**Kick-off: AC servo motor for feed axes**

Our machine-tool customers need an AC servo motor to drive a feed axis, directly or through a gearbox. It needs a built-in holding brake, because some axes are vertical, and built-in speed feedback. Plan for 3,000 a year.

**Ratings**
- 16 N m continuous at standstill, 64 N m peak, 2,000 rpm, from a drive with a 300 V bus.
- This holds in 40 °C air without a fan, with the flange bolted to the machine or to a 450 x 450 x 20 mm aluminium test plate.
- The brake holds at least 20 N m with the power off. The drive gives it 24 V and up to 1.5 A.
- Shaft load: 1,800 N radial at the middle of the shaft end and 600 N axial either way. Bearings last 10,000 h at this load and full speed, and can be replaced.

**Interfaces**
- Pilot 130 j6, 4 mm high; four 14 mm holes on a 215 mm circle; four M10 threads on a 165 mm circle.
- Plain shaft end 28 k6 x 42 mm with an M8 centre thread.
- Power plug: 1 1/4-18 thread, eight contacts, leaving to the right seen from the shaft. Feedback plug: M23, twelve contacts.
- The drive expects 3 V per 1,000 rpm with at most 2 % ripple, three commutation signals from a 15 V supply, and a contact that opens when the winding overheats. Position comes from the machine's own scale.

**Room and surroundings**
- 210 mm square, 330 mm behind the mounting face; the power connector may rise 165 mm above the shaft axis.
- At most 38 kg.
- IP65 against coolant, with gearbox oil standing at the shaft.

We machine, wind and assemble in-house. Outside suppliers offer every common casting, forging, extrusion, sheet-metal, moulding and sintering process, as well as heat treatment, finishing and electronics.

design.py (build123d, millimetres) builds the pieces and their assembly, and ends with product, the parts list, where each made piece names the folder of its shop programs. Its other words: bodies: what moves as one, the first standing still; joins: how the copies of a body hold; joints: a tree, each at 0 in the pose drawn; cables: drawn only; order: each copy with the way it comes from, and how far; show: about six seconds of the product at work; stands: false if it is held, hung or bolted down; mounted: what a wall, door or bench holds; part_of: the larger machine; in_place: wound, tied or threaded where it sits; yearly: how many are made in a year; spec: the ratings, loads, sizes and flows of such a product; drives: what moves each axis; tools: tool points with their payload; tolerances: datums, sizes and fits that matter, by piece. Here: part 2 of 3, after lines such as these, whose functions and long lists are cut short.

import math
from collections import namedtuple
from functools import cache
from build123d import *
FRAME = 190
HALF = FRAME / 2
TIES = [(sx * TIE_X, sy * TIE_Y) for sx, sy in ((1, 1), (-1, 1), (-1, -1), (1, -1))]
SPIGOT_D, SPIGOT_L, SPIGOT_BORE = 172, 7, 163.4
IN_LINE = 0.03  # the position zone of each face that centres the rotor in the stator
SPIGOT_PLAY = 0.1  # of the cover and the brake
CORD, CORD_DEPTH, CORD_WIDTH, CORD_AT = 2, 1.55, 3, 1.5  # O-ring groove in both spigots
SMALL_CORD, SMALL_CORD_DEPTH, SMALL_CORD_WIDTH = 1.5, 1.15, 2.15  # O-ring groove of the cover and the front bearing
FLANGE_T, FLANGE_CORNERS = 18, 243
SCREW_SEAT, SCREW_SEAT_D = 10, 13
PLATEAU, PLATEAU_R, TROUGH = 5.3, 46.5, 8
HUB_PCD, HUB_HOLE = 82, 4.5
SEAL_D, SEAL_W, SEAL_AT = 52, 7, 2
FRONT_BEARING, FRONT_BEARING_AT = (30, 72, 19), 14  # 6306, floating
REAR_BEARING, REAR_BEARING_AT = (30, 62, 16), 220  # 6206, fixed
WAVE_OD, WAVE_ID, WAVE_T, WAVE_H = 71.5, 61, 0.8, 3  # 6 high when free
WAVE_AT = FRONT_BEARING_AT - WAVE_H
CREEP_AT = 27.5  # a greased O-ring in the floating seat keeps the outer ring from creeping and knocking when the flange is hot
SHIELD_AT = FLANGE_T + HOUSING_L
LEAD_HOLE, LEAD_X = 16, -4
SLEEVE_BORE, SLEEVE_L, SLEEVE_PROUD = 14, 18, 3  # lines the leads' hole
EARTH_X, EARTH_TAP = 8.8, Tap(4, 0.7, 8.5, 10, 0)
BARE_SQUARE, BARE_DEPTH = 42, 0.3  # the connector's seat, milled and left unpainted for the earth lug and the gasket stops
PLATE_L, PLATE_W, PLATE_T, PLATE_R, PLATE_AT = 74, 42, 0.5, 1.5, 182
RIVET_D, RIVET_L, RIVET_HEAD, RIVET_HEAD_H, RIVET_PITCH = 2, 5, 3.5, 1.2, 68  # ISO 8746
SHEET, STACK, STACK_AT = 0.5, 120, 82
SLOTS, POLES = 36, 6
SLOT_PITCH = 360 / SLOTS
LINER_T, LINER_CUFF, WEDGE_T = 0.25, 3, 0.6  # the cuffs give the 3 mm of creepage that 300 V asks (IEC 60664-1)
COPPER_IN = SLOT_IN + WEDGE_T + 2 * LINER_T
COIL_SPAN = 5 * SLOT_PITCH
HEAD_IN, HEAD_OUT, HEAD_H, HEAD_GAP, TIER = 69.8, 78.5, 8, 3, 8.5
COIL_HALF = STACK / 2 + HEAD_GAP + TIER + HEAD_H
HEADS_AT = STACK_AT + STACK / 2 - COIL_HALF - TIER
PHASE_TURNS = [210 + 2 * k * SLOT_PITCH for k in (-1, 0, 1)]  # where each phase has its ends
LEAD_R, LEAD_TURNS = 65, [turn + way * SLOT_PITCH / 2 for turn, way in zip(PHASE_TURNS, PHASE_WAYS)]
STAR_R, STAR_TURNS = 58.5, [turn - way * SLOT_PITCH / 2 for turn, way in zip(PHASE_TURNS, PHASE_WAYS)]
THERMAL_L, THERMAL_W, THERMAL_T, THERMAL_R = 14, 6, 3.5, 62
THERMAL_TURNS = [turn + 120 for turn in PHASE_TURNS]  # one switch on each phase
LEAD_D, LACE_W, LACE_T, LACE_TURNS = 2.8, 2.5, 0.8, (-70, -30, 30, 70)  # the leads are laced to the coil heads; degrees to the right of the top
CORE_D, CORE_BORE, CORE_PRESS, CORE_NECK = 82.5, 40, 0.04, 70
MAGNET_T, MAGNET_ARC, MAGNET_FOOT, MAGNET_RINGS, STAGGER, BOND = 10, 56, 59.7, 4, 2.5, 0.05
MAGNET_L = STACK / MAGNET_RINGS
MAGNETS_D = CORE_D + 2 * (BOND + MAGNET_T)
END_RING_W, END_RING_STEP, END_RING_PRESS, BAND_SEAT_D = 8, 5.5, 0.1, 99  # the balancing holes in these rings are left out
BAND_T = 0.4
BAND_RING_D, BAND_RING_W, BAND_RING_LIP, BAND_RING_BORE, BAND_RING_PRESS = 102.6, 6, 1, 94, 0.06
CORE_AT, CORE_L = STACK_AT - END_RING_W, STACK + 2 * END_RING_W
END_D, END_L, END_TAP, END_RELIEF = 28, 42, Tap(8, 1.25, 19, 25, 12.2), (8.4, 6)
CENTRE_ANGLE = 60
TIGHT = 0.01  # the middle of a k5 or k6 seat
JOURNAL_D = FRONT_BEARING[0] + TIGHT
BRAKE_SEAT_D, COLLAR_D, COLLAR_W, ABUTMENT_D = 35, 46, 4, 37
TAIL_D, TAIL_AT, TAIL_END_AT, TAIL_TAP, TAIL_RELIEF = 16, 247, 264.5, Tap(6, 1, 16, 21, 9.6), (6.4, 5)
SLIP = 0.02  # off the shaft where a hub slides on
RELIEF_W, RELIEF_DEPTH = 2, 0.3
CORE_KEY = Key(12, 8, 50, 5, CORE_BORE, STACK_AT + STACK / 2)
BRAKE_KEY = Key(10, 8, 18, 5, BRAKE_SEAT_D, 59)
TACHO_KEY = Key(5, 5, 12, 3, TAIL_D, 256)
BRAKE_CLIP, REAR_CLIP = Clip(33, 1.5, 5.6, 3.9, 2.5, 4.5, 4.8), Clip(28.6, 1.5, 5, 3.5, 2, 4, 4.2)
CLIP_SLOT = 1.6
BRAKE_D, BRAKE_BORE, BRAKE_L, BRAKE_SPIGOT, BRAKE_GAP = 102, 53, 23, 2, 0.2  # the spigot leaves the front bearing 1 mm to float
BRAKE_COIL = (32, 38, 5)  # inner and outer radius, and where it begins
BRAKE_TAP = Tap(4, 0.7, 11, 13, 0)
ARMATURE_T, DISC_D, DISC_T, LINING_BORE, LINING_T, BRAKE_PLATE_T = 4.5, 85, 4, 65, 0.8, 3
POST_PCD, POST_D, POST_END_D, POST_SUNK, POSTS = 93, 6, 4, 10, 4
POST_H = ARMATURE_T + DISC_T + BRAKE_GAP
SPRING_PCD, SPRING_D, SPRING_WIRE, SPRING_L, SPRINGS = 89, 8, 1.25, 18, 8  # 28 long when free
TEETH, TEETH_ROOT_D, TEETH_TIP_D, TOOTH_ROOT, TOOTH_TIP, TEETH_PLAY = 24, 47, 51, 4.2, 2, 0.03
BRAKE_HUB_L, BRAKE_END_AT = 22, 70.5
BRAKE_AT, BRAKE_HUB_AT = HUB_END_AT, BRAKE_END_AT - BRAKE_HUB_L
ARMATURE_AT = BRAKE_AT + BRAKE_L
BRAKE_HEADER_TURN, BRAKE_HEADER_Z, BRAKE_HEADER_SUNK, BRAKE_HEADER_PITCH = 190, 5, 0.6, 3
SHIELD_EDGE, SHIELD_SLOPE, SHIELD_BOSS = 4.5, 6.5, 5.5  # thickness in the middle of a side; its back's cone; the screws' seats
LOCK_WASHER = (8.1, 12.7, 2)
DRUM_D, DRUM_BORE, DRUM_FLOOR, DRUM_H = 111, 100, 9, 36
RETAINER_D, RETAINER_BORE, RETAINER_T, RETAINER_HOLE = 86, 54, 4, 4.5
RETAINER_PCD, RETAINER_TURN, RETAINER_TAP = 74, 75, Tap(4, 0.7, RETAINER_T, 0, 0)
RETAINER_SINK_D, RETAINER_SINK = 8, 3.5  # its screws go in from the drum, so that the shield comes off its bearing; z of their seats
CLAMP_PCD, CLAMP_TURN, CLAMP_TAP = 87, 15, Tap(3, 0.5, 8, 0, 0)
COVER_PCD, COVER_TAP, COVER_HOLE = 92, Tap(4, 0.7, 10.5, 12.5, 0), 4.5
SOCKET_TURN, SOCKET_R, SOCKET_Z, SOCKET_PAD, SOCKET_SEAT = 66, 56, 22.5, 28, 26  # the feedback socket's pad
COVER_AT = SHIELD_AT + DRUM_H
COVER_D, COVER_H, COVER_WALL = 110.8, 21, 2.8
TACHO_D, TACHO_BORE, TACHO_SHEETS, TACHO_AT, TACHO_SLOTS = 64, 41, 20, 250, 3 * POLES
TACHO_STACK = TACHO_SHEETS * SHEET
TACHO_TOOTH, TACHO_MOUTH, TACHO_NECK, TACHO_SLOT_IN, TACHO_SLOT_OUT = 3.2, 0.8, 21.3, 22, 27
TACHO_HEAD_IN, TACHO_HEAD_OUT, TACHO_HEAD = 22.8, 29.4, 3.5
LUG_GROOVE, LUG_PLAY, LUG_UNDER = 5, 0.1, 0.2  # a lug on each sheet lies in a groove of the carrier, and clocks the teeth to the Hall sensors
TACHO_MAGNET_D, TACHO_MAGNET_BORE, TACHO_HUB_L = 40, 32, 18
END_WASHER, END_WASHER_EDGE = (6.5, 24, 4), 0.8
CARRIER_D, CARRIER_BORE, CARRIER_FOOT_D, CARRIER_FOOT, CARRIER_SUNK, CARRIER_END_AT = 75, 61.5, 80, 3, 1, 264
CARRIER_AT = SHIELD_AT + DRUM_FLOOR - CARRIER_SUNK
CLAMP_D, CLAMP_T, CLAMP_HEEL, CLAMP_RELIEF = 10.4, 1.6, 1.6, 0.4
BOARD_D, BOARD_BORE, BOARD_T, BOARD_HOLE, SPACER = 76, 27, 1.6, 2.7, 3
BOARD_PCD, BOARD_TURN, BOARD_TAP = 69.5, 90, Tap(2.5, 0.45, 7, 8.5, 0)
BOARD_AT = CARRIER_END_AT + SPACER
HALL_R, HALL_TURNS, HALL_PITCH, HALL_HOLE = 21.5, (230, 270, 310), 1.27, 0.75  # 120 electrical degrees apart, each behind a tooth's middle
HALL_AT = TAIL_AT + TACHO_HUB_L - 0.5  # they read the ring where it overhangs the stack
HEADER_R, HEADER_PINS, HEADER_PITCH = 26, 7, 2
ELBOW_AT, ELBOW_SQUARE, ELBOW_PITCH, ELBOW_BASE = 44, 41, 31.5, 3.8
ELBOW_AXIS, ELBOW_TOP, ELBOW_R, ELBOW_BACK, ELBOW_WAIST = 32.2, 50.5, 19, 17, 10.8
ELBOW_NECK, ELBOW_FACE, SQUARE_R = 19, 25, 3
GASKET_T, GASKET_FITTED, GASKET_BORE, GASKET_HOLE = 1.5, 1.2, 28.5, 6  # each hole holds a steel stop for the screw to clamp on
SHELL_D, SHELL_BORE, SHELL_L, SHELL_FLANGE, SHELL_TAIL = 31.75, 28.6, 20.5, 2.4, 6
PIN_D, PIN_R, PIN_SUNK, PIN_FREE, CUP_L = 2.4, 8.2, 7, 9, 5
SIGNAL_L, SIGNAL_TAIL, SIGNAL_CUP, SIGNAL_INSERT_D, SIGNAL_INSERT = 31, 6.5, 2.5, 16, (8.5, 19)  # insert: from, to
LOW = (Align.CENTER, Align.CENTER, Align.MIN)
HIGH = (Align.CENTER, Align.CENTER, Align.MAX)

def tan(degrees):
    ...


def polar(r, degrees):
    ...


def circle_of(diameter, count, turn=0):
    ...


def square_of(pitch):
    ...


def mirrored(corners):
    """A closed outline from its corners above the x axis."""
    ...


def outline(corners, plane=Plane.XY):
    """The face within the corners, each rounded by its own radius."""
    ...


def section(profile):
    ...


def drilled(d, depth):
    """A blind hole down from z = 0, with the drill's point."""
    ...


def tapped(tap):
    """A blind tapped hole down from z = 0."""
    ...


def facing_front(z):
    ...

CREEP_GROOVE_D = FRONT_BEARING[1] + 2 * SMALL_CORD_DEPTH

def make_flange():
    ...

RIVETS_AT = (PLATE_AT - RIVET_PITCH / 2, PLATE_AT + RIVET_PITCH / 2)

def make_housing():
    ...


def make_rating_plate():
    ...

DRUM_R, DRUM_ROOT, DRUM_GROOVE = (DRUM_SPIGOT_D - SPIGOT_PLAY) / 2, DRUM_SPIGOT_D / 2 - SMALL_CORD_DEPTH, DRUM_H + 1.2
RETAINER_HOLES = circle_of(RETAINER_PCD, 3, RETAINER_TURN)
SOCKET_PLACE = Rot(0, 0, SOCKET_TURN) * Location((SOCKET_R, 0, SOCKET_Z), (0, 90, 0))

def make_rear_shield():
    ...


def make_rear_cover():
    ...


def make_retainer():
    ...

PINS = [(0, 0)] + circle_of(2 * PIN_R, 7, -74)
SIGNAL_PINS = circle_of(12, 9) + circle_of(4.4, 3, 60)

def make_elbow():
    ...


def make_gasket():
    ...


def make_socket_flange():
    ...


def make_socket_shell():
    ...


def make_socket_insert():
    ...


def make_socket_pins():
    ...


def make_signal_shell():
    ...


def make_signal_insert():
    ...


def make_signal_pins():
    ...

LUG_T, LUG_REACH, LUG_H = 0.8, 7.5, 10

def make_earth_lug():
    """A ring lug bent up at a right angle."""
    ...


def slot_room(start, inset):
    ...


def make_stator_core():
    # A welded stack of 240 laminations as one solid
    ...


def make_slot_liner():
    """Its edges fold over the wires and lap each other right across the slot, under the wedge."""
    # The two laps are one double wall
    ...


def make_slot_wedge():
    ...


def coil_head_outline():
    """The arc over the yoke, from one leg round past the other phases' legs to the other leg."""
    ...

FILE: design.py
def make_phase_winding():
    """Six coils of 14 turns in series, wound left and right in turn. The three phases lie two slots apart."""
    # The heads are one laced bundle with paper between the phases; here they lie in three tiers
    with BuildPart() as head:
        extrude(coil_head_outline(), HEAD_H / 2, both=True)
        fillet(head.edges().filter_by(Axis.Z, reverse=True), 2)
        with BuildSketch():
            with PolarLocations(0, 2, -COIL_SPAN / 2, 2 * COIL_SPAN):
                add(outline(mirrored([(62, 2.9), (HEAD_OUT - 3, 3.3, 1)])))
        extrude(amount=HEAD_H / 2 - 0.5, both=True)
    with BuildPart() as coil:
        with BuildSketch():
            with PolarLocations(0, 2, -COIL_SPAN / 2, 2 * COIL_SPAN):
                add(outline(slot_room(COPPER_IN, LINER_T)))
        extrude(amount=COIL_HALF, both=True)
        fillet(coil.edges().filter_by(Axis.Z, reverse=True), 1.5)
        with Locations((0, 0, COIL_HALF - HEAD_H / 2), (0, 0, HEAD_H / 2 - COIL_HALF)):
            add(head.part)
    with BuildPart() as link:
        with BuildSketch(Plane.XZ.rotated((0, 0, -SLOT_PITCH / 2))):
            with Locations((HEAD_IN + 3.5, HEAD_H / 2 - COIL_HALF)):
                Circle(1.4)
        revolve(axis=Axis.Z, revolution_arc=SLOT_PITCH)
    with BuildPart() as winding:
        with PolarLocations(0, POLES, 180 / POLES):
            add(coil.part)
        with PolarLocations(0, POLES - 1, 360 / POLES, 360 - 360 / POLES):
            add(link.part)
    return winding.part


def make_thermal_switch():
    with BuildPart() as switch:
        Box(THERMAL_W, THERMAL_L, THERMAL_T, align=HIGH)
        fillet(switch.edges().filter_by(Axis.Y), 1)
    return switch.part


def make_lacing():
    """Round the three tiers of coil heads and the leads in front of them; z = 0 lies on the foremost head."""
    front, back = -LEAD_D - 0.1, 2 * TIER + HEAD_H

    def loop(grown):
        return section([(r, z, 0.3 + grown) for r, z in ((HEAD_IN - grown, front - grown), (HEAD_OUT + grown, front - grown),
            (HEAD_OUT + grown, back + grown), (HEAD_IN - grown, back + grown))])

    with BuildPart() as lacing:
        extrude(loop(LACE_T), LACE_W / 2, both=True)
        extrude(loop(0), LACE_W / 2, both=True, mode=Mode.SUBTRACT)
    return lacing.part


def make_star_link():
    """Joins the three phases' far ends; z = 0 lies on the foremost coil heads."""
    turns = sorted(STAR_TURNS)
    with BuildPart() as link:
        with BuildSketch(Plane.XZ.rotated((0, 0, turns[0] - 2))):
            with Locations((STAR_R, -3)):
                Circle(1.6)
        revolve(axis=Axis.Z, revolution_arc=turns[-1] - turns[0] + 4)
        for tier, turn in enumerate(STAR_TURNS):
            with Locations((*polar(STAR_R, turn), -3)):
                Cylinder(1.2, 3 + tier * TIER, align=LOW)
    return link.part


# ---------------------------------------------------------------- Shaft and rotor
BRAKE_SEAT_AT, COLLAR_AT = FRONT_BEARING_AT + FRONT_BEARING[2], CORE_AT + CORE_L
REAR_CLIP_AT = REAR_BEARING_AT + REAR_BEARING[2]
# The ground seats: diameter, from, to
SEATS = [(END_D + TIGHT, -END_L, 0), (JOURNAL_D, 0, BRAKE_SEAT_AT), (BRAKE_SEAT_D + TIGHT, BRAKE_SEAT_AT, BRAKE_END_AT),
    (CORE_BORE + CORE_PRESS, BRAKE_END_AT, COLLAR_AT), (JOURNAL_D, REAR_BEARING_AT, TAIL_AT), (TAIL_D - SLIP, TAIL_AT, TAIL_END_AT)]
# Reliefs at the shoulders, and the circlips' grooves: diameter, from, to
SHAFT_GROOVES = [(round(d - 2 * RELIEF_DEPTH, 1), z1 - RELIEF_W, z1) for d, z0, z1 in SEATS[1:4]] + [(round(d - 2 * RELIEF_DEPTH, 1), z0, z0 + RELIEF_W)
    for d, z0, z1 in SEATS[4:]]
SHAFT_GROOVES += [(BRAKE_CLIP.groove, BRAKE_HUB_AT - CLIP_SLOT, BRAKE_HUB_AT), (REAR_CLIP.groove, REAR_CLIP_AT, REAR_CLIP_AT + CLIP_SLOT)]


def shaft_profile(stock=0):
    """From the shaft end to the tail; stock is left on the seats for grinding."""
    end, journal, brake, core, rear, tail = (d / 2 + stock for d, z0, z1 in SEATS)
    lead = [(r - stock - 0.3, z) for r, z in ((journal, 0), (brake, BRAKE_SEAT_AT), (core, BRAKE_END_AT), (rear, TAIL_AT), (tail, TAIL_END_AT))]
    rise = (0.3 + stock) / 0.3
    return [
        (end - stock - 1, -END_L), (end, 1 + stock - END_L), (end, 0, 0.5),
        lead[0], (journal, 1.1 * rise), (journal, BRAKE_SEAT_AT),
        lead[1], (brake, BRAKE_SEAT_AT + 0.3 * rise), (brake, BRAKE_END_AT),
        lead[2], (core, BRAKE_END_AT + 1.1 * rise), (core, COLLAR_AT),
        (COLLAR_D / 2 - 0.4, COLLAR_AT), (COLLAR_D / 2, COLLAR_AT + 0.4), (COLLAR_D / 2, COLLAR_AT + COLLAR_W - 0.4), (COLLAR_D / 2 - 0.4, COLLAR_AT + COLLAR_W),
        (ABUTMENT_D / 2, COLLAR_AT + COLLAR_W, 1), (ABUTMENT_D / 2, REAR_BEARING_AT - 0.4), (ABUTMENT_D / 2 - 0.4, REAR_BEARING_AT),
        (rear, REAR_BEARING_AT), (rear, TAIL_AT - 0.8 * rise), lead[3],
        (tail, TAIL_AT), (tail, TAIL_END_AT - 0.3 * rise), lead[4]]


def key_place(key):
    """On the keyway's floor, at the top of the shaft, with x along it."""
    return Plane((0, key.d / 2 - key.sunk, key.at), x_dir=(0, 0, 1), z_dir=(0, 1, 0))


def centre_depth(tap):
    """To the tip of a centre's cone."""
    return tap.sink / 2 / tan(CENTRE_ANGLE / 2)


def centre_hole(tap, relief):
    with BuildPart() as hole:
        revolve(section([(0, 0), (tap.sink / 2, 0), (0, -centre_depth(tap))]), Axis.Z)
        add([drilled(*relief), tapped(tap._replace(sink=0))])
    return hole.part


def make_shaft():
    with BuildPart() as shaft:
        revolve(section([(0, -END_L), *shaft_profile(), (0, TAIL_END_AT)]), Axis.Z)
        for d, z0, z1 in SHAFT_GROOVES:
            revolve(section([(d / 2, z0), (d / 2 + 2, z0), (d / 2 + 2, z1), (d / 2, z1)]), Axis.Z, mode=Mode.SUBTRACT)
        for key in (BRAKE_KEY, CORE_KEY, TACHO_KEY):
            with BuildSketch(key_place(key)):
                SlotOverall(key.length, key.w)
            extrude(amount=key.h, mode=Mode.SUBTRACT)
        with Locations(facing_front(-END_L)):
            add(centre_hole(END_TAP, END_RELIEF), mode=Mode.SUBTRACT)
        with Locations((0, 0, TAIL_END_AT)):
            add(centre_hole(TAIL_TAP, TAIL_RELIEF), mode=Mode.SUBTRACT)
    return shaft.part


def keyway_top(key):
    return key.d / 2 - key.sunk + key.h + 0.3


def hub_keyway(key, length):
    with BuildPart() as keyway:
        Box(key.w, keyway_top(key), length, align=(Align.CENTER, Align.MIN, Align.MIN))
    return keyway.part


NECK_R = (CORE_NECK + END_RING_PRESS) / 2
CORE_OUTSIDE = [(NECK_R - 0.4, 0), (NECK_R, 1), (NECK_R, END_RING_W), (CORE_D / 2, END_RING_W), (CORE_D / 2, CORE_L - END_RING_W),
    (NECK_R, CORE_L - END_RING_W), (NECK_R, CORE_L - 1), (NECK_R - 0.4, CORE_L)]
CORE_INSIDE = [(CORE_BORE / 2 + 0.8, CORE_L), (CORE_BORE / 2, CORE_L - 0.8), (CORE_BORE / 2, 0.8), (CORE_BORE / 2 + 0.8, 0)]


def make_rotor_core():
    with BuildPart() as core:
        revolve(section(CORE_OUTSIDE + CORE_INSIDE), Axis.Z)
        add(hub_keyway(CORE_KEY, CORE_L), mode=Mode.SUBTRACT)
    return core.part


def make_magnet():
    foot, crown = CORE_D / 2 + BOND, MAGNETS_D / 2
    with BuildPart() as magnet:
        with BuildSketch():
            with BuildLine():
                inner, outer = CenterArc((0, 0), foot, -MAGNET_FOOT / 2, MAGNET_FOOT), CenterArc((0, 0), crown, -MAGNET_ARC / 2, MAGNET_ARC)
                Line(inner @ 0, outer @ 0)
                Line(inner @ 1, outer @ 1)
            make_face()
        extrude(amount=MAGNET_L)
    return magnet.part


# End ring and band ring: z = 0 lies on the magnets' end, and z points away from them.
END_RING_OUTSIDE = [(MAGNETS_D / 2, 0), (MAGNETS_D / 2, 0.5), (BAND_SEAT_D / 2, END_RING_W - END_RING_STEP), (BAND_SEAT_D / 2, END_RING_W - 0.3),
    (BAND_SEAT_D / 2 - 0.3, END_RING_W)]
END_RING_INSIDE = [(CORE_NECK / 2 + 0.3, END_RING_W), (CORE_NECK / 2, END_RING_W - 0.3), (CORE_NECK / 2, 0.6), (CORE_NECK / 2 + 0.6, 0)]
BAND_GRIP = BAND_SEAT_D / 2 + BAND_T - BAND_RING_PRESS / 2
BAND_RING_END = END_RING_W + BAND_RING_LIP
BAND_RING_OUTSIDE = [(BAND_RING_D / 2, BAND_RING_END - BAND_RING_W), (BAND_RING_D / 2, BAND_RING_END - 0.3), (BAND_RING_D / 2 - 0.3, BAND_RING_END)]
BAND_RING_INSIDE = [(BAND_RING_BORE / 2, BAND_RING_END), (BAND_RING_BORE / 2, END_RING_W), (BAND_GRIP, END_RING_W),
    (BAND_GRIP, BAND_RING_END - BAND_RING_W + 0.8), (BAND_GRIP + 0.3, BAND_RING_END - BAND_RING_W)]


def make_end_ring():
    with BuildPart() as ring:
        revolve(section(END_RING_OUTSIDE + END_RING_INSIDE), Axis.Z)
    return ring.part


def make_band_ring():
    with BuildPart() as ring:
        revolve(section(BAND_RING_OUTSIDE + BAND_RING_INSIDE), Axis.Z)
    return ring.part


def make_band():
    """Three turns of glass tape in epoxy, drawn down onto both end rings."""
    half = [(r, STACK / 2 + z) for r, z in END_RING_OUTSIDE[1:3]] + [(BAND_SEAT_D / 2, STACK / 2 + END_RING_W - 1)]
    inner = mirrored(half[::-1])[:3] + [(r, -z) for r, z in half]
    with BuildPart() as band:
        revolve(section(inner + [(r + BAND_T, z) for r, z in reversed(inner)]), Axis.Z)
    return band.part


# ---------------------------------------------------------------- Brake
BRAKE_POSTS, BRAKE_SPRINGS = circle_of(POST_PCD, POSTS, 180 / POSTS), circle_of(SPRING_PCD, SPRINGS, 180 / SPRINGS)
BRAKE_HEADER_PLACE = Rot(0, 0, BRAKE_HEADER_TURN) * Location((BRAKE_D / 2 - BRAKE_HEADER_SUNK, 0, BRAKE_HEADER_Z), (0, 90, 0))
BRAKE_HEADER_L = 3 * BRAKE_HEADER_PITCH


def make_brake_magnet():
    """Its spigot centres it in the bearing's bore, and draws the bearing off the shaft when the flange is taken off."""
    spigot = (FRONT_BEARING[1] - SPIGOT_PLAY) / 2
    with BuildPart() as body:
        revolve(section([(BRAKE_BORE / 2, -BRAKE_SPIGOT), (spigot - 0.4, -BRAKE_SPIGOT), (spigot, 0.4 - BRAKE_SPIGOT), (spigot, 0), (BRAKE_D / 2, 0, 0.5),
            (BRAKE_D / 2, BRAKE_L), (BRAKE_BORE / 2, BRAKE_L)]), Axis.Z)
        add(make_brake_coil(1), mode=Mode.SUBTRACT)
        with Locations(facing_front(0)):
            with PolarLocations(HUB_PCD / 2, 4):
                add(tapped(BRAKE_TAP), mode=Mode.SUBTRACT)
        with Locations(*[(x, y, BRAKE_L) for x, y in BRAKE_POSTS]):
            Hole(POST_END_D / 2, POST_SUNK)
        with Locations(*[(x, y, BRAKE_L) for x, y in BRAKE_SPRINGS]):
            Hole(SPRING_D / 2 + 0.2, SPRING_L)
        with Locations(BRAKE_HEADER_PLACE):
            Box(HEADER_W, BRAKE_HEADER_L, HEADER_H, align=LOW, mode=Mode.SUBTRACT)
    return body.part


def make_brake_coil(more=0):
    inner, outer, start = BRAKE_COIL
    with BuildPart() as coil:
        revolve(section([(inner, start), (outer, start), (outer, BRAKE_L - 1 + more), (inner, BRAKE_L - 1 + more)]), Axis.Z)
    return coil.part


def ring(bore, d, height):
    with BuildPart() as part:
        with BuildSketch():
            Circle(d / 2)
            Circle(bore / 2, mode=Mode.SUBTRACT)
        extrude(amount=height)
    return part.part


def brake_ring(thickness, hole):
    with BuildPart() as plate:
        add(ring(BRAKE_BORE, BRAKE_D, thickness))
        with Locations(*BRAKE_POSTS):
            Hole(hole / 2)
    return plate.part


def make_brake_armature():
    """It slides on the posts."""
    return brake_ring(ARMATURE_T, POST_D + 0.05)


def make_brake_plate():
    return brake_ring(BRAKE_PLATE_T, POST_END_D)


def make_brake_post():
    """Pressed into the magnet body, and riveted flush in the plate."""
    with BuildPart() as post:
        Cylinder(POST_D / 2, POST_H, align=LOW)
        with Locations((0, 0, -POST_SUNK)):
            Cylinder(POST_END_D / 2, POST_SUNK + POST_H + BRAKE_PLATE_T, align=LOW)
    return post.part


def make_brake_spring():
    return ring(SPRING_D - 2 * SPRING_WIRE, SPRING_D, SPRING_L)


def teeth_outline(play=0):
    # Involute flanks are straight here
    with BuildSketch() as teeth:
        Circle(TEETH_ROOT_D / 2 + 5 * play)
        with PolarLocations(0, TEETH):
            add(outline(mirrored([(TEETH_ROOT_D / 2 - 0.2, TOOTH_ROOT / 2 + play), (TEETH_TIP_D / 2 + play, TOOTH_TIP / 2 + play)])))
    return teeth.sketch


def make_brake_disc():
    with BuildPart() as disc:
        Cylinder(DISC_D / 2, DISC_T, align=LOW)
        with Locations((0, 0, 0), (0, 0, DISC_T - LINING_T)):
            Cylinder(LINING_BORE / 2, LINING_T, align=LOW, mode=Mode.SUBTRACT)
        extrude(teeth_outline(TEETH_PLAY), DISC_T, mode=Mode.SUBTRACT)
    return disc.part


def make_brake_hub():
    """Its teeth have a lead-in toward the front, for the disc."""
    bore, tip = BRAKE_SEAT_D / 2, TEETH_TIP_D / 2 + 0.5
    with BuildPart() as hub:
        extrude(teeth_outline(), BRAKE_HUB_L)
        revolve(section([(bore, 0), (TEETH_ROOT_D / 2 - 0.5, 0), (tip, 4), (tip, BRAKE_HUB_L), (bore + 0.4, BRAKE_HUB_L), (bore, BRAKE_HUB_L - 0.4)]), Axis.Z,
            mode=Mode.INTERSECT)
        add(hub_keyway(BRAKE_KEY, BRAKE_HUB_L), mode=Mode.SUBTRACT)
    return hub.part


# ---------------------------------------------------------------- Tachogenerator
TACHO_SEAT_R = TACHO_MAGNET_BORE / 2 - BOND
TACHO_HUB_OUTSIDE = [(TACHO_SEAT_R - 0.5, 0), (TACHO_SEAT_R, 0.5), (TACHO_SEAT_R, TACHO_HUB_L - 0.5), (TACHO_SEAT_R - 0.5, TACHO_HUB_L)]
TACHO_HUB_INSIDE = [(TAIL_D / 2 + 0.5, TACHO_HUB_L), (TAIL_D / 2, TACHO_HUB_L - 0.5), (TAIL_D / 2, 0.5), (TAIL_D / 2 + 0.5, 0)]
CARRIER_L, CARRIER_FOOT_R, CARRIER_SEAT_R = CARRIER_END_AT - CARRIER_AT, CARRIER_FOOT_D / 2 - 0.04, TACHO_D / 2 + BOND
CARRIER_OUTSIDE = [(CARRIER_FOOT_R - 0.3, 0), (CARRIER_FOOT_R, 0.3), (CARRIER_FOOT_R, CARRIER_FOOT), (CARRIER_D / 2, CARRIER_FOOT),
    (CARRIER_D / 2, CARRIER_L - 0.3), (CARRIER_D / 2 - 0.3, CARRIER_L)]
CARRIER_INSIDE = [(CARRIER_SEAT_R + 0.3, CARRIER_L), (CARRIER_SEAT_R, CARRIER_L - 0.5), (CARRIER_SEAT_R, TACHO_AT - CARRIER_AT),
    (CARRIER_BORE / 2, TACHO_AT - CARRIER_AT), (CARRIER_BORE / 2, 0)]
TACHO_TURN = HALL_TURNS[1]
LUG_GROOVE_DEPTH = CARRIER_END_AT - TACHO_AT + LUG_UNDER


def make_tacho_hub():
    with BuildPart() as hub:
        revolve(section(TACHO_HUB_OUTSIDE + TACHO_HUB_INSIDE), Axis.Z)
        add(hub_keyway(TACHO_KEY, TACHO_HUB_L), mode=Mode.SUBTRACT)
    return hub.part


def make_tacho_washer():
    bore, d, thickness = END_WASHER
    with BuildPart() as washer:
        Cylinder(d / 2, thickness, align=LOW)
        chamfer(washer.edges().sort_by(Axis.Z)[-1], END_WASHER_EDGE)
        Hole(bore / 2)
    return washer.part


def make_tacho_magnet():
    return ring(TACHO_MAGNET_BORE, TACHO_MAGNET_D, TACHO_HUB_L)


def make_tacho_carrier():
    with BuildPart() as carrier:
        revolve(section(CARRIER_OUTSIDE + CARRIER_INSIDE), Axis.Z)
        with Locations(*[(x, y, CARRIER_L) for x, y in circle_of(BOARD_PCD, 3, BOARD_TURN)]):
            add(tapped(BOARD_TAP), mode=Mode.SUBTRACT)
        with BuildSketch(Plane.XY.offset(CARRIER_L)):
            with PolarLocations(TACHO_D / 2 - LUG_GROOVE / 2, 1, TACHO_TURN):
                SlotCenterToCenter(LUG_GROOVE, LUG_GROOVE)
        extrude(amount=-LUG_GROOVE_DEPTH, mode=Mode.SUBTRACT)
    return carrier.part


def tacho_slot_half(r):
    return r * tan(180 / TACHO_SLOTS) - TACHO_TOOTH / 2 / math.cos(math.pi / TACHO_SLOTS)


TACHO_SLOT = mirrored([(TACHO_BORE / 2 - 1, TACHO_MOUTH / 2, 0.3), (TACHO_NECK, TACHO_MOUTH / 2, 0.3),
    (TACHO_SLOT_IN, tacho_slot_half(TACHO_SLOT_IN), 0.8), (TACHO_SLOT_OUT, tacho_slot_half(TACHO_SLOT_OUT), 1.5)])


def tacho_rim():
    """The lug lies on x, behind a tooth."""
    with BuildSketch() as rim:
        Circle(TACHO_D / 2)
        with Locations((TACHO_D / 2, 0)):
            Circle(LUG_GROOVE / 2 - LUG_PLAY)
        fillet([v for v in rim.vertices() if abs(v.Y) > 1], SHEET / 2)
    return rim.sketch


def make_tacho_lamination():
    with BuildPart() as lamination:
        with BuildSketch():
            add(tacho_rim())
            Circle(TACHO_BORE / 2, mode=Mode.SUBTRACT)
            with PolarLocations(0, TACHO_SLOTS, 180 / TACHO_SLOTS):
                add(outline(TACHO_SLOT), mode=Mode.SUBTRACT)
        extrude(amount=SHEET)
    return lamination.part


def make_tacho_winding():
    """Three phases in star, each of three coils that span three slots, with their insulation; z = 0 is the middle of the stack."""
    # Their heads are one ring on each side
    inner, outer, face = TACHO_HEAD_IN, TACHO_HEAD_OUT, TACHO_STACK / 2
    side = mirrored([(r, tacho_slot_half(r) - 0.1, radius) for r, radius in ((inner + 0.2, 0.5), (TACHO_SLOT_OUT - 0.1, 1.4))])
    with BuildPart() as winding:
        with BuildSketch():
            with PolarLocations(0, TACHO_SLOTS, 180 / TACHO_SLOTS):
                add(outline(side))
        extrude(amount=face + 1, both=True)
        for way in (1, -1):
            revolve(section([(inner, way * face), (outer, way * face), (outer, way * (face + TACHO_HEAD), 2), (inner, way * (face + TACHO_HEAD), 2)]), Axis.Z)
    return winding.part


def make_hall_sensor():
    """TO-92S, its face toward -x, its leads along +z."""
    with BuildPart() as sensor:
        Box(1.5, 4, 3, align=HIGH)
        with GridLocations(0, HALL_PITCH, 1, 3):
            Box(0.4, 0.4, BOARD_AT + BOARD_T + 0.8 - HALL_AT, align=LOW)
    return sensor.part


def make_clamp():
    """A lever: the screw pulls between its heel on the drum's floor and its toe on the carrier's foot."""
    heel = CARRIER_FOOT - CARRIER_SUNK
    with BuildPart() as clamp:
        Cylinder(CLAMP_D / 2, heel + CLAMP_T, align=LOW)
        with Locations((-CLAMP_D / 2, 0, 0)):
            Box(2 * (CLAMP_D / 2 - 3.2), CLAMP_D, heel, align=LOW, mode=Mode.SUBTRACT)
        with Locations((-CLAMP_HEEL, 0, 0)):
            Box(CLAMP_D, CLAMP_D, CLAMP_RELIEF, align=LOW, mode=Mode.SUBTRACT)
        Hole(1.6)
    return clamp.part


def row(r, turn, count, pitch):
    """Places in a row that lies square to the radius."""
    (x, y), (u, v) = polar(r, turn), polar(pitch, turn + 90)
    return [(x + u * (k - (count - 1) / 2), y + v * (k - (count - 1) / 2)) for k in range(count)]


def make_sensor_board():
    with BuildPart() as board:
        with BuildSketch():
            Circle(BOARD_D / 2)
            Circle(BOARD_BORE / 2, mode=Mode.SUBTRACT)
            with Locations(*circle_of(BOARD_PCD, 3, BOARD_TURN)):
                Circle(BOARD_HOLE / 2, mode=Mode.SUBTRACT)
            with Locations(*[spot for turn in HALL_TURNS for spot in row(HALL_R, turn, 3, HALL_PITCH)]):
                Circle(HALL_HOLE / 2, mode=Mode.SUBTRACT)
        extrude(amount=BOARD_T)
    return board.part


HEADER_L, HEADER_W, HEADER_H, PLUG_TOP = (HEADER_PINS + 1) * HEADER_PITCH, 4.5, 6, 8


def make_header(length):
    with BuildPart() as header:
        Box(HEADER_W, length, HEADER_H, align=LOW)
        with Locations((0, 0, 1.2)):
            Box(3.4, length - 1.2, HEADER_H, align=LOW, mode=Mode.SUBTRACT)
        with Locations((-2, 0, 2)):
            Box(2, length - 6, HEADER_H, align=LOW, mode=Mode.SUBTRACT)  # the keying slot
    return header.part


def make_plug(length):
    with BuildPart() as plug:
        with Locations((0, 0, 1.2)):
            Box(3.44, length - 1.2, PLUG_TOP - 1.2, align=LOW)
        with Locations((-1.9, 0, 2)):
            Box(0.7, length - 6.2, PLUG_TOP - 2, align=LOW)
    return plug.part


# ---------------------------------------------------------------- Standard parts
CAP_HEADS = {2.5: (4.5, 2), 3: (5.5, 2.5), 4: (7, 3), 6: (10, 5), 8: (13, 6)}  # ISO 4762: head, key


def make_cap_screw(d, length):
    head, key = CAP_HEADS[d]
    with BuildPart() as screw:
        revolve(section([(0, d), (head / 2 - d / 10, d), (head / 2, 0.9 * d), (head / 2, 0), (d / 2, 0), (d / 2, d / 10 - length), (0.4 * d, -length),
            (0, -length)]), Axis.Z)
        with BuildSketch(Plane.XY.offset(d)):
            RegularPolygon(key / 2, 6, major_radius=False)
        extrude(amount=-0.55 * d, mode=Mode.SUBTRACT)
    return screw.part


def make_button_screw(length):
    """ISO 7380, M3."""
    with BuildPart() as screw:
        revolve(section([(0, 1.65), (1.5, 1.65, 1), (2.85, 0.5), (2.85, 0), (1.5, 0), (1.5, 0.3 - length), (1.2, -length), (0, -length)]), Axis.Z)
        with BuildSketch(Plane.XY.offset(1.65)):
            RegularPolygon(1, 6, major_radius=False)
        extrude(amount=-1.1, mode=Mode.SUBTRACT)
    return screw.part


def make_plate_rivet():
    # Without its three grooves
    r = RIVET_D / 2
    with BuildPart() as rivet:
        with BuildSketch(Plane.XZ):
            with BuildLine():
                TangentArc((0, RIVET_HEAD_H), (RIVET_HEAD / 2, 0), tangent=(1, 0))
                Polyline((RIVET_HEAD / 2, 0), (r, 0), (r, 0.6 - RIVET_L), (0.75 * r, -RIVET_L), (0, -RIVET_L), (0, RIVET_HEAD_H))
            make_face()
        revolve(axis=Axis.Z)
    return rivet.part


def make_key(key):
    with BuildPart() as part:
        with BuildSketch():
            SlotOverall(key.length, key.w)
        extrude(amount=key.h)
        chamfer(part.edges().filter_by(Axis.Z, reverse=True), 0.3)
    return part.part


def make_circlip(clip):
    inner, across = clip.groove / 2, (clip.gap + clip.wide) / 2
    down = math.sqrt((inner + clip.lug - clip.hole) ** 2 - across**2)
    with BuildPart() as circlip:
        with BuildSketch() as flat:
            with Locations((0, 0.2 * clip.b)):
                Circle(inner + 0.8 * clip.b)
            with Locations((-across, -0.6 * inner), (across, -0.6 * inner)):
                Rectangle(clip.wide, inner + clip.lug, align=(Align.CENTER, Align.MAX))
            Circle(inner + clip.lug, mode=Mode.INTERSECT)
            Circle(inner, mode=Mode.SUBTRACT)
            Rectangle(clip.gap, inner + 2 * clip.lug, align=(Align.CENTER, Align.MAX), mode=Mode.SUBTRACT)
            fillet(flat.vertices(), 0.15 * clip.b)
            with Locations((-across, -down), (across, -down)):
                Circle(clip.hole / 2, mode=Mode.SUBTRACT)
        extrude(amount=clip.t)
    return circlip.part


def make_o_ring(bore, cord):
    with BuildPart() as o_ring:
        Torus((bore + cord) / 2, cord / 2)
    return o_ring.part


def make_inner_ring(bore, d, width):
    # The balls turn with this ring, and their cage is left out
    pitch, ball = (bore + d) / 4, 0.15 * (d - bore)
    with BuildPart() as inner:
        revolve(section([(bore / 2, 0, 1), (pitch - 0.65 * ball, 0), (pitch - 0.65 * ball, width), (bore / 2, width, 1)]), Axis.Z)
        with Locations((0, 0, width / 2)):
            Torus(pitch, ball - 0.2, mode=Mode.SUBTRACT)
            with PolarLocations(pitch, 9):
                Sphere(ball)
    return inner.part


def make_outer_ring(bore, d, width):
    """With its two seals."""
    pitch, ball = (bore + d) / 4, 0.15 * (d - bore)
    land, lip = pitch + 0.65 * ball, pitch - 0.65 * ball + 0.05
    with BuildPart() as outer:
        revolve(section([(land, 0), (d / 2, 0, 1), (d / 2, width, 1), (land, width), (land, width - 0.5), (lip, width - 0.5), (lip, width - 1.5),
            (land, width - 1.5), (land, 1.5), (lip, 1.5), (lip, 0.5), (land, 0.5)]), Axis.Z)
        with Locations((0, 0, width / 2)):
            Torus(pitch, ball + 0.03, mode=Mode.SUBTRACT)
    return outer.part


def make_wave_spring():
    wave = (WAVE_H - WAVE_T) / 2
    rims = [Edge.make_spline([(*polar(d / 2, a), wave + wave * math.cos(math.radians(3 * a))) for a in range(0, 360, 10)], periodic=True)
        for d in (WAVE_ID, WAVE_OD)]
    with BuildPart() as spring:
        extrude(Face.make_surface_from_curves(*rims), amount=WAVE_T, dir=(0, 0, 1))
    return spring.part


def make_shaft_seal():
    """DIN 3760 AS; its air side lies on z = 0, and its spring faces +z."""
    r, w = FRONT_BEARING[0] / 2, SEAL_W
    h = SEAL_D / 2 - r
    case = [(0.95, 0), (1, 0.1), (1, 0.9), (0.95, 1), (0.8, 1), (0.77, 0.95), (0.77, 0.28)]
    lip = [(0.36, 0.28), (0.3, 0.42), (0.36, 0.56), (0.36, 0.76), (0.55, 0.8), (0.55, 0.88), (0.48, 0.95), (0.23, 0.95), (0, 0.72), (0.2, 0.28), (0, 0.1),
        (0, 0.04), (0.22, 0)]
    with BuildPart() as seal:
        revolve(section([(r + a * h, b * w) for a, b in case] + [(r + a * w, b * w) for a, b in lip]), Axis.Z)
        with Locations((0, 0, 0.64 * w)):
            Torus(r + 0.45 * w, 0.13 * w)
    return seal.part


# ---------------------------------------------------------------- Places
MOTOR = Plane((0, 0, HALF), x_dir=(-1, 0, 0), z_dir=(0, 1, 0)).location
BASE = Location((0, ELBOW_AT, FRAME - BARE_DEPTH))
ELBOW = BASE * Pos(0, 0, GASKET_FITTED)
MOUTH = ELBOW * Plane((ELBOW_FACE, 0, ELBOW_AXIS), x_dir=(0, 1, 0), z_dir=(1, 0, 0)).location
POWER = MOUTH * Pos(0, 0, GASKET_FITTED)
SOFT_WASHER, EARTH_WASHER, BOND_WASHER = (4.2, 8, 1), (4.3, 8, 0.5), (3.2, 6, 0.4)
EARTH = BASE * Location((-EARTH_X, 0, EARTH_WASHER[2]), (0, 0, 70))


def at(station, turn=0, x=0, y=0):
    """On the motor's axis, or x, y beside it, with z to the rear."""
    return MOTOR * Pos(x, y, station) * Rot(0, 0, turn)


def at_front(station, x=0, y=0):
    return at(station, 0, x, y) * Rot(180, 0, 0)


SIGNAL = at(SHIELD_AT) * SOCKET_PLACE
HEADER = at(BOARD_AT + BOARD_T, SOCKET_TURN) * Pos(HEADER_R, 0, 0)
BRAKE_HEADER = at(BRAKE_AT) * BRAKE_HEADER_PLACE
THERMALS = [at(HEADS_AT + tier * TIER, turn) * Pos(THERMAL_R, 0, 0) for tier, turn in enumerate(THERMAL_TURNS)]

if __name__ == "__main__":
    liner, wedge, winding = make_slot_liner(), make_slot_wedge(), make_phase_winding()
    magnet, end_ring, band_ring, tacho_lamination = make_magnet(), make_end_ring(), make_band_ring(), make_tacho_lamination()
    gasket, big_o_ring, hall_sensor, clamp = make_gasket(), make_o_ring(SPIGOT_D - 2 * CORD_DEPTH, CORD), make_hall_sensor(), make_clamp()
    tie_screw, brake_screw, cover_screw = make_cap_screw(8, 25), make_cap_screw(4, 40), make_cap_screw(4, 25)
    retainer_screw, small_screw, board_screw, socket_screw = make_cap_screw(4, 20), make_cap_screw(3, 10), make_cap_screw(2.5, 10), make_button_screw(10)
    soft_washer, lock_washer, spacer, plate_rivet = ring(*SOFT_WASHER), ring(*LOCK_WASHER), ring(2.7, 5, SPACER), make_plate_rivet()

    gasket_stop, earth_washer, bond_washer = ring(3, GASKET_HOLE, GASKET_FITTED), ring(*EARTH_WASHER), ring(*BOND_WASHER)
    thermal_switch, lacing, brake_post, brake_spring = make_thermal_switch(), make_lacing(), make_brake_post(), make_brake_spring()
    middle, slot_turns = STACK_AT + STACK / 2, [SLOT_PITCH * (k + 0.5) for k in range(SLOTS)]
    ring_places = at_front(STACK_AT), at(STACK_AT + STACK)
    assembly = Compound(children=[
        at(FLANGE_T) * make_housing(),  # Housing-1
        at(0) * make_flange(),  # Flange-1
        at(SHIELD_AT) * make_rear_shield(),  # Rear shield-1
        at(COVER_AT) * make_rear_cover(),  # Rear cover-1
        Location((0, PLATE_AT, FRAME)) * make_rating_plate(),  # Rating plate-1
        *[Location((0, station, FRAME + PLATE_T)) * plate_rivet for station in RIVETS_AT],  # Plate rivet
        *[at_front(SCREW_SEAT, x, y) * tie_screw for x, y in TIES],  # Frame screw
        *[at(SHIELD_AT + SHIELD_BOSS + LOCK_WASHER[2], 0, x, y) * tie_screw for x, y in TIES],  # Frame screw
        *[at(SHIELD_AT + SHIELD_BOSS, 0, x, y) * lock_washer for x, y in TIES],  # Lock washer
        *[at(z) * big_o_ring for z in (FLANGE_T + CORD_AT + CORD_WIDTH / 2, SHIELD_AT - CORD_AT - CORD_WIDTH / 2)],  # Frame O ring
        at(SHIELD_AT + DRUM_GROOVE + SMALL_CORD_WIDTH / 2) * make_o_ring(2 * DRUM_ROOT, SMALL_CORD),  # Cover O ring-1
        *[at_front(PLATEAU, x, y) * soft_washer for x, y in circle_of(HUB_PCD, 4)],  # Sealing washer
        *[at(COVER_AT + COVER_H, 0, x, y) * soft_washer for x, y in circle_of(COVER_PCD, 4)],  # Sealing washer
        *[at_front(PLATEAU - SOFT_WASHER[2], x, y) * brake_screw for x, y in circle_of(HUB_PCD, 4)],  # Brake screw
        *[at(COVER_AT + COVER_H + SOFT_WASHER[2], 0, x, y) * cover_screw for x, y in circle_of(COVER_PCD, 4)],  # Cover screw
        at(STACK_AT) * make_stator_core(),  # Stator core-1
        *[at(middle, turn) * liner for turn in slot_turns],  # Slot liner
        *[at(middle, turn) * wedge for turn in slot_turns],  # Slot wedge
        *[at(middle + (tier - 1) * TIER, turn) * winding for tier, turn in enumerate(PHASE_TURNS)],  # Phase winding
        *[place * thermal_switch for place in THERMALS],  # Thermal switch
        *[at(HEADS_AT, 90 + turn) * lacing for turn in LACE_TURNS],  # Lacing
        at(HEADS_AT) * make_star_link(),  # Star link-1
        at(0) * make_shaft(),  # Shaft-1
        at(CORE_AT) * make_rotor_core(),  # Rotor core-1
        MOTOR * key_place(CORE_KEY).location * make_key(CORE_KEY),  # Core key-1
        *[at(STACK_AT + n * MAGNET_L, n * STAGGER + k * 360 / POLES) * magnet for n in range(MAGNET_RINGS) for k in range(POLES)],  # Magnet
        *[place * end_ring for place in ring_places],  # End ring
        at(middle) * make_band(),  # Band-1
        *[place * band_ring for place in ring_places],  # Band ring
        at_front(SEAL_AT + SEAL_W) * make_shaft_seal(),  # Shaft seal-1
        at(WAVE_AT) * make_wave_spring(),  # Wave spring-1
        at(CREEP_AT + SMALL_CORD_WIDTH / 2) * make_o_ring(CREEP_GROOVE_D - 2 * SMALL_CORD, SMALL_CORD),  # Bearing O ring-1
        at(FRONT_BEARING_AT) * make_inner_ring(*FRONT_BEARING),  # Front bearing inner-1
        at(FRONT_BEARING_AT) * make_outer_ring(*FRONT_BEARING),  # Front bearing outer-1
        at(REAR_BEARING_AT) * make_inner_ring(*REAR_BEARING),  # Rear bearing inner-1
        at(REAR_BEARING_AT) * make_outer_ring(*REAR_BEARING),  # Rear bearing outer-1
        at(REAR_CLIP_AT) * make_circlip(REAR_CLIP),  # Bearing circlip-1
        at(REAR_BEARING_AT - RETAINER_T, RETAINER_TURN) * make_retainer(),  # Bearing retainer-1
        *[at(SHIELD_AT + RETAINER_SINK, 0, x, y) * retainer_screw for x, y in RETAINER_HOLES],  # Retainer screw
        at(BRAKE_AT) * make_brake_magnet(),  # Brake magnet-1
        at(BRAKE_AT) * make_brake_coil(),  # Brake coil-1
        *[at(ARMATURE_AT - SPRING_L, 0, x, y) * brake_spring for x, y in BRAKE_SPRINGS],  # Brake spring
        *[at(ARMATURE_AT, 0, x, y) * brake_post for x, y in BRAKE_POSTS],  # Brake post
        at(ARMATURE_AT) * make_brake_armature(),  # Brake armature-1
        at(ARMATURE_AT + ARMATURE_T + BRAKE_GAP / 2) * make_brake_disc(),  # Brake disc-1
        at(ARMATURE_AT + POST_H) * make_brake_plate(),  # Brake plate-1
        BRAKE_HEADER * make_header(BRAKE_HEADER_L),  # Brake header-1
        BRAKE_HEADER * make_plug(BRAKE_HEADER_L),  # Brake plug-1
        at(BRAKE_HUB_AT) * make_brake_hub(),  # Brake hub-1
        MOTOR * key_place(BRAKE_KEY).location * make_key(BRAKE_KEY),  # Brake key-1
        at(BRAKE_HUB_AT - BRAKE_CLIP.t) * make_circlip(BRAKE_CLIP),  # Brake circlip-1
        at(TAIL_AT) * make_tacho_hub(),  # Tacho hub-1
        MOTOR * key_place(TACHO_KEY).location * make_key(TACHO_KEY),  # Tacho key-1
        at(TAIL_AT) * make_tacho_magnet(),  # Tacho magnet-1
        at(TAIL_AT + TACHO_HUB_L) * make_tacho_washer(),  # Tacho washer-1
        at(TAIL_AT + TACHO_HUB_L + END_WASHER[2]) * make_cap_screw(6, 16),  # Tacho screw-1
        at(CARRIER_AT) * make_tacho_carrier(),  # Tacho carrier-1
        *[at(TACHO_AT + k * SHEET, TACHO_TURN) * tacho_lamination for k in range(TACHO_SHEETS)],  # Tacho lamination
        at(TACHO_AT + TACHO_STACK / 2, TACHO_TURN) * make_tacho_winding(),  # Tacho winding-1
        *[at(SHIELD_AT + DRUM_FLOOR, CLAMP_TURN + 120 * k) * Pos(CLAMP_PCD / 2, 0, 0) * clamp for k in range(3)],  # Servo clamp
        *[at(CARRIER_AT + CARRIER_FOOT + CLAMP_T, 0, x, y) * small_screw for x, y in circle_of(CLAMP_PCD, 3, CLAMP_TURN)],  # Clamp screw
        at(BOARD_AT) * make_sensor_board(),  # Sensor board-1
        *[at(HALL_AT, turn) * Pos(HALL_R, 0, 0) * hall_sensor for turn in HALL_TURNS],  # Hall sensor
        *[at(CARRIER_END_AT, 0, x, y) * spacer for x, y in circle_of(BOARD_PCD, 3, BOARD_TURN)],  # Spacer
        *[at(BOARD_AT + BOARD_T, 0, x, y) * board_screw for x, y in circle_of(BOARD_PCD, 3, BOARD_TURN)],  # Board screw
        HEADER * make_header(HEADER_L),  # Board header-1
        HEADER * make_plug(HEADER_L),  # Board plug-1
        SIGNAL * make_signal_shell(),  # Feedback socket shell-1
        SIGNAL * make_signal_insert(),  # Feedback socket insert-1
        SIGNAL * make_signal_pins(),  # Feedback socket pins-1
        EARTH * make_earth_lug(),  # Earth lug-1
        *[EARTH * Pos(0, 0, z) * earth_washer for z in (-EARTH_WASHER[2], LUG_T)],  # Earth washer
        EARTH * Pos(0, 0, LUG_T + EARTH_WASHER[2]) * make_cap_screw(4, 8),  # Earth screw-1
        BASE * Pos(-LEAD_X, 0, SLEEVE_PROUD - SLEEVE_L) * ring(SLEEVE_BORE, LEAD_HOLE - 2 * BOND, SLEEVE_L),  # Lead sleeve-1
        *[place * Pos(x, y, 0) * gasket_stop for place in (BASE, MOUTH) for x, y in square_of(ELBOW_PITCH)],  # Gasket stop
        *[place * Pos(0, 0, (GASKET_FITTED - GASKET_T) / 2) * gasket for place in (BASE, MOUTH)],  # Gasket
        ELBOW * make_elbow(),  # Connector elbow-1
        *[place * Pos(x, y, z) * bond_washer for place, z in ((ELBOW, ELBOW_BASE), (POWER, SHELL_FLANGE)) for x, y in square_of(ELBOW_PITCH)],  # Bonding washer
        *[ELBOW * Pos(x, y, ELBOW_BASE + BOND_WASHER[2]) * small_screw for x, y in square_of(ELBOW_PITCH)],  # Elbow screw
        POWER * make_socket_flange(),  # Power socket flange-1
        POWER * make_socket_shell(),  # Power socket shell-1
        POWER * make_socket_insert(),  # Power socket insert-1
        POWER * make_socket_pins(),  # Power socket pins-1
        *[POWER * Pos(x, y, SHELL_FLANGE + BOND_WASHER[2]) * socket_screw for x, y in square_of(ELBOW_PITCH)],  # Socket screw
    ])


# ---------------------------------------------------------------- Product
REAR, FRONT, UP, DOWN, RIGHT = [0, 1, 0], [0, -1, 0], [0, 0, 1], [0, 0, -1], [1, 0, 0]


def point(place, x=0, y=0, z=0):
    return [round(v, 2) for v in (place * Pos(x, y, z)).position]


def heading(place, x=0, y=0, z=0):
    return [round(v, 3) for v in ((place * Pos(x, y, z)).position - place.position).normalized()]


def passes(place, spot, way):
    return ["frame", point(place, *spot), heading(place, *way)]


def inside(turn, r, station, way):
    """A point in the housing, turn degrees to the right of the top; way is outward, round to the right, and rearward."""
    return passes(at(station, 90 + turn), (r, 0, 0), way)


def solder_cup(pin):
    return passes(POWER, (*PINS[pin], -SHELL_TAIL - CUP_L), DOWN)


def from_power_pin(pin, x, y, radius):
    """From a solder cup round the elbow, and down through the sleeve at x, y from the elbow's middle."""
    across, up = PINS[pin]
    turned = passes(POWER, (0.85 * across, up - radius, -SHELL_TAIL - CUP_L - radius), (0, -1, 0))
    return [solder_cup(pin), turned, *[passes(BASE, (x, y, z), DOWN) for z in (SLEEVE_PROUD, SLEEVE_PROUD - SLEEVE_L)]]


def laced(side, r, diameter):
    """Along the front of the coil heads, through the lacings on one side."""
    first, last = sorted(abs(turn) for turn in LACE_TURNS if turn * side > 0)
    return [inside(side * turn, r, HEADS_AT - diameter / 2 - 0.05, (0, side, 0)) for turn in (first, (first + last) / 2, last)]


def phase_lead(tier, pin, x, y):
    """Down from the sleeve, round to the right under the lacings, and in to its phase's end."""
    r, end = HEAD_IN + (tier + 0.5) * (HEAD_OUT - HEAD_IN) / 3, LEAD_TURNS[tier] - 90
    bent = passes(BASE, (x + 11, y + 1.5, 1.5 * tier - SLEEVE_L - 9), (1, 0.15, 0.2 * (tier - 1)))
    if tier:
        ends = [inside(end - 21, r - 0.5, HEADS_AT - 4, (-0.15, 1, -0.15)), inside(end - 9.5, LEAD_R + 3, HEADS_AT - 6, (-0.4, 1, 0)),
                *[inside(end, LEAD_R, HEADS_AT + z, UP) for z in (5, tier * TIER)]]
    else:
        ends = [inside(end - 12, LEAD_R + 2, HEADS_AT - 2.2, (-0.2, 1, 0)), inside(end, LEAD_R, HEADS_AT - 0.5, (0, 1, 0.25))]
    return {"d": LEAD_D, "finish": "black plastic", "through": [*from_power_pin(pin, x, y, 10), bent, *laced(1, r, LEAD_D), *ends]}


def brake_lead(pin, x, y, side, colour):
    """Its bow lets the plug reach the brake while the flange is held 60 mm in front of the housing."""
    station, end = BRAKE_AT + BRAKE_HEADER_Z, BRAKE_HEADER_TURN - 90
    bow = [inside(turn, r, z, (0, 1, 0)) for turn, r, z in ((13, 75.5, ELBOW_AT + y), (38, 78 + side, station + y), (64, 78 + side, station), (end - 11, 78 + side, station))]
    plug = [passes(BRAKE_HEADER, (0, side * BRAKE_HEADER_PITCH / 2, PLUG_TOP + z), DOWN) for z in (8, 0)]
    return {"d": 1.4, "finish": colour, "through": from_power_pin(pin, x, y, 5.5) + bow + plug}


def thermal_end(tier, side, lift, way):
    return passes(THERMALS[tier], (0, side * (THERMAL_L / 2 - 1.5), -THERMAL_T - lift), way)


def thermal_lead(pin, x, y, tier, side):
    """Round to the left under the lacings, and in to the first or the last of the three switches."""
    r, end = (HEAD_IN + HEAD_OUT) / 2 - 2 * side, THERMAL_TURNS[tier] - 450 + 5 * side
    bent = passes(BASE, (x - 7, y + 1.5, -SLEEVE_L - 4.5), (-1, 0.25, -0.15))
    past = [] if tier else [inside(end + 35, r, HEADS_AT - 4, (0, -1, -0.15))]
    ends = [inside(end + 7, THERMAL_R + 4, HEADS_AT - (4 if tier else 11), (-0.5, -1, 0)), *[thermal_end(tier, side, lift, UP) for lift in (1.5 + 4.5 * tier, 0)]]
    return {"d": 1.2, "finish": "white plastic", "through": [*from_power_pin(pin, x, y, 15), bent, *laced(-1, r, 1.2), *past, *ends]}


def thermal_link(tier):
    """From one switch to the next."""
    crown = passes(at(HEADS_AT + tier * TIER - THERMAL_T - 5.5, THERMAL_TURNS[tier] + SLOT_PITCH), (THERMAL_R, 0, 0), (0, 1, 0))
    return {"d": 1.2, "finish": "white plastic", "through": [thermal_end(tier, 1, 0, DOWN), crown, *[thermal_end(tier + 1, -1, lift, UP) for lift in (TIER, 0)]]}


def earth_lead(pin):
    over = [passes(ELBOW, (1, 0.5, ELBOW_TOP - 8), (-1, 0, 0)), passes(ELBOW, (-9, 1.5, ELBOW_TOP - 18), DOWN)]
    return {"d": LEAD_D, "finish": "green plastic", "through": [solder_cup(pin), *over, *[passes(EARTH, (LUG_REACH, 0, z), DOWN) for z in (LUG_H, 3)]]}


def signal_wire(k, pin):
    across, (u, v) = (k - (HEADER_PINS - 1) / 2) * HEADER_PITCH, SIGNAL_PINS[pin]
    out = BOARD_D / 2 + 3.5 - HEADER_R
    over = [passes(HEADER, (0, across, PLUG_TOP), UP), passes(HEADER, (out / 2, across, PLUG_TOP + 6), RIGHT), passes(HEADER, (out, across, 3), DOWN)]
    neck = [passes(SIGNAL, (u, v, z), UP) for z in (-SIGNAL_TAIL - 2, SIGNAL_INSERT[0] - SIGNAL_CUP)]
    return {"d": 1, "finish": "grey plastic", "through": [*over, passes(SIGNAL, (u - 5, v, HEADER_R + out - SOCKET_R), RIGHT), *neck]}


def tacho_lead(x, y):
    return {"d": 0.8, "finish": "copper", "through": [passes(at(z), (x, y, 0), UP) for z in (TACHO_AT + TACHO_STACK + TACHO_HEAD, BOARD_AT)]}


def copies(name, last, first=1):
    return [f"{name}-{k}" for k in range(first, last + 1)]


def made(folder, material, finish, **more):
    return {"folder": folder, "material": material, "finish": finish, **more}


def bought(name, material, finish, grams, **more):
    return {"bought": name, "material": material, "finish": finish, "grams": grams, **more}


def put(names, way, travel):
    return {"put": [names] if isinstance(names, str) else names, "from": way, "travel": travel}


SPIGOT_LANDS = (CORD_AT / 2, CORD_AT + CORD_WIDTH + 0.5)  # before and behind the O-ring's groove


def in_line(d, z, size):
    return {"at": [d / 2, 0, z], "size": size, "position": IN_LINE}


def thread(male, d, pitch, x, y, z0, z1):
    return {"male": male, "d": d, "pitch": pitch, "from": [x, y, z0], "to": [x, y, z1]}


BRAKE = "spring-applied servo holding brake 24 N m, 24 V 1 A, class F, 102 x 35"
POWER_SOCKET = "flange receptacle 1 1/4-18, 8 pins, 500 V 41 A, IP65, earth pin bonded to the shell"
SIGNAL_SOCKET = "signal receptacle M23, 12 pins, 60 V 7 A, IP65, with sealing ring"
FRONT_BALL, REAR_BALL = "deep-groove ball bearing 6306-2RS C3, 30 x 72 x 19", "deep-groove ball bearing 6206-2RS C3, 30 x 62 x 16"
BLACK = "#22232b paint"
TACHO_LAMINATIONS, MAGNETS = copies("Tacho lamination", TACHO_SHEETS), copies("Magnet", MAGNET_RINGS * POLES)
BRAKE_PARTS = ["Brake magnet-1", "Brake coil-1", "Brake armature-1", "Brake disc-1", "Brake plate-1", "Brake header-1",
               *copies("Brake post", POSTS), *copies("Brake spring", SPRINGS)]
# Cold, the winding has 0.38 ohm between two leads, gives 0.76 N m/A, and 160 V at 2,000 rpm; hot, 0.54 ohm and 0.65 N m/A.
# The rating holds in air of 40 C with the flange bolted to its machine, or to an aluminium plate of 450 x 450 x 20: frame and plate
# shed 3.5 and 3.1 W/K. 16 N m takes 24.6 A and 330 W, which with the brake's 20 W warm the housing by 53 K and the winding to about 125 C.
# Hung free in still air it holds 12 N m. 64 N m takes 106 A hot, and three quarters of the magnets' coercivity.
RATED, PEAK, RPM = 16, 64, 2000

product = {
    "name": "AC servo motor, 190 mm frame, with holding brake and tachogenerator",
    "yearly": 3000,
    "pieces": {
        "Housing": made("housing", "aluminium 6063-T6", BLACK),
        "Flange": made("flange", "aluminium A380", "aluminium"),
        "Rear shield": made("rear_shield", "aluminium A380", BLACK),
        "Rear cover": made("rear_cover", "aluminium A380", BLACK),
        "Connector elbow": made("connector_elbow", "aluminium A380", BLACK),
        "Gasket": made("gasket", "rubber NBR", "black rubber"),
        "Rating plate": made("rating_plate", "aluminium 1050-H14", "aluminium"),
        "Shaft": made("shaft", "steel C45", "bright steel"),
        "Rotor core": made("rotor_core", "structural steel S355", "steel"),
        "End ring": made("end_ring", "brass C360", "brass"),
        "Band ring": made("band_ring", "stainless steel 304", "stainless steel"),
        "Bearing retainer": made("bearing_retainer", "mild steel S235", "zinc steel"),
        "Tacho hub": made("tacho_hub", "free-cutting steel 11SMnPb30", "steel"),
        "Tacho washer": made("tacho_washer", "free-cutting steel 11SMnPb30", "zinc steel"),
        "Tacho carrier": made("tacho_carrier", "aluminium 6061-T6", "aluminium"),
        "Tacho lamination": made("tacho_lamination", "electrical steel M400-50A", "steel"),
        "Sensor board": made("sensor_board", "FR4", "green"),
        "Stator core": bought("stator lamination stack 165 x 105 x 120, 36 slots, 240 sheets of 0.5, welded", "electrical steel M400-50A", "steel", 7250),
        "Phase winding": bought("enamelled copper wire, class F, 6 coils of 14 turns, 3.8 mm2, impregnated", "copper", "copper", 1430),
        "Star link": bought("copper wire 4 mm2 in glass sleeving", "copper", "white plastic", 4),
        "Slot liner": bought("slot liner, aramid paper 0.25", "aramid paper", "#e8dcb0 plastic", 1.3),
        "Slot wedge": bought("slot wedge, glass polyester", "glass polyester", "#d8c890 plastic", 1.8),
        "Thermal switch": bought("bimetal winding thermostat 140 C, opens when hot, 250 V 2.5 A", "steel in a polyester sleeve", "white plastic", 2),
        "Lacing": bought("glass lacing tape 2.5 wide, class H, three turns, knotted", "glass fibre", "#e8dcb0 plastic", 0.3),
        "Magnet": bought("ferrite arc magnet 56 degrees x 30 x 10, 0.45 T, 398 kA/m, oriented in parallel, sold unmagnetised", "ferrite", "#3a3a3c paint", 70),
        "Band": bought("glass banding tape in epoxy, 3 turns", "glass fibre and epoxy", "#d9c98f plastic", 32),
        "Front bearing inner": bought(FRONT_BALL, "bearing steel 100Cr6", "bright steel", 160),
        "Front bearing outer": bought(FRONT_BALL, "bearing steel 100Cr6", "bright steel", 190),
        "Rear bearing inner": bought(REAR_BALL, "bearing steel 100Cr6", "bright steel", 90),
        "Rear bearing outer": bought(REAR_BALL, "bearing steel 100Cr6", "bright steel", 110),
        "Wave spring": bought("wave spring washer for bearing 6306, 71.5 x 61 x 0.8, free height 6, 150 N at 3", "spring steel", "bright steel", 7),
        "Shaft seal": bought("rotary shaft seal 30 x 52 x 7, type AS, nbr", "rubber", "black rubber", 20),
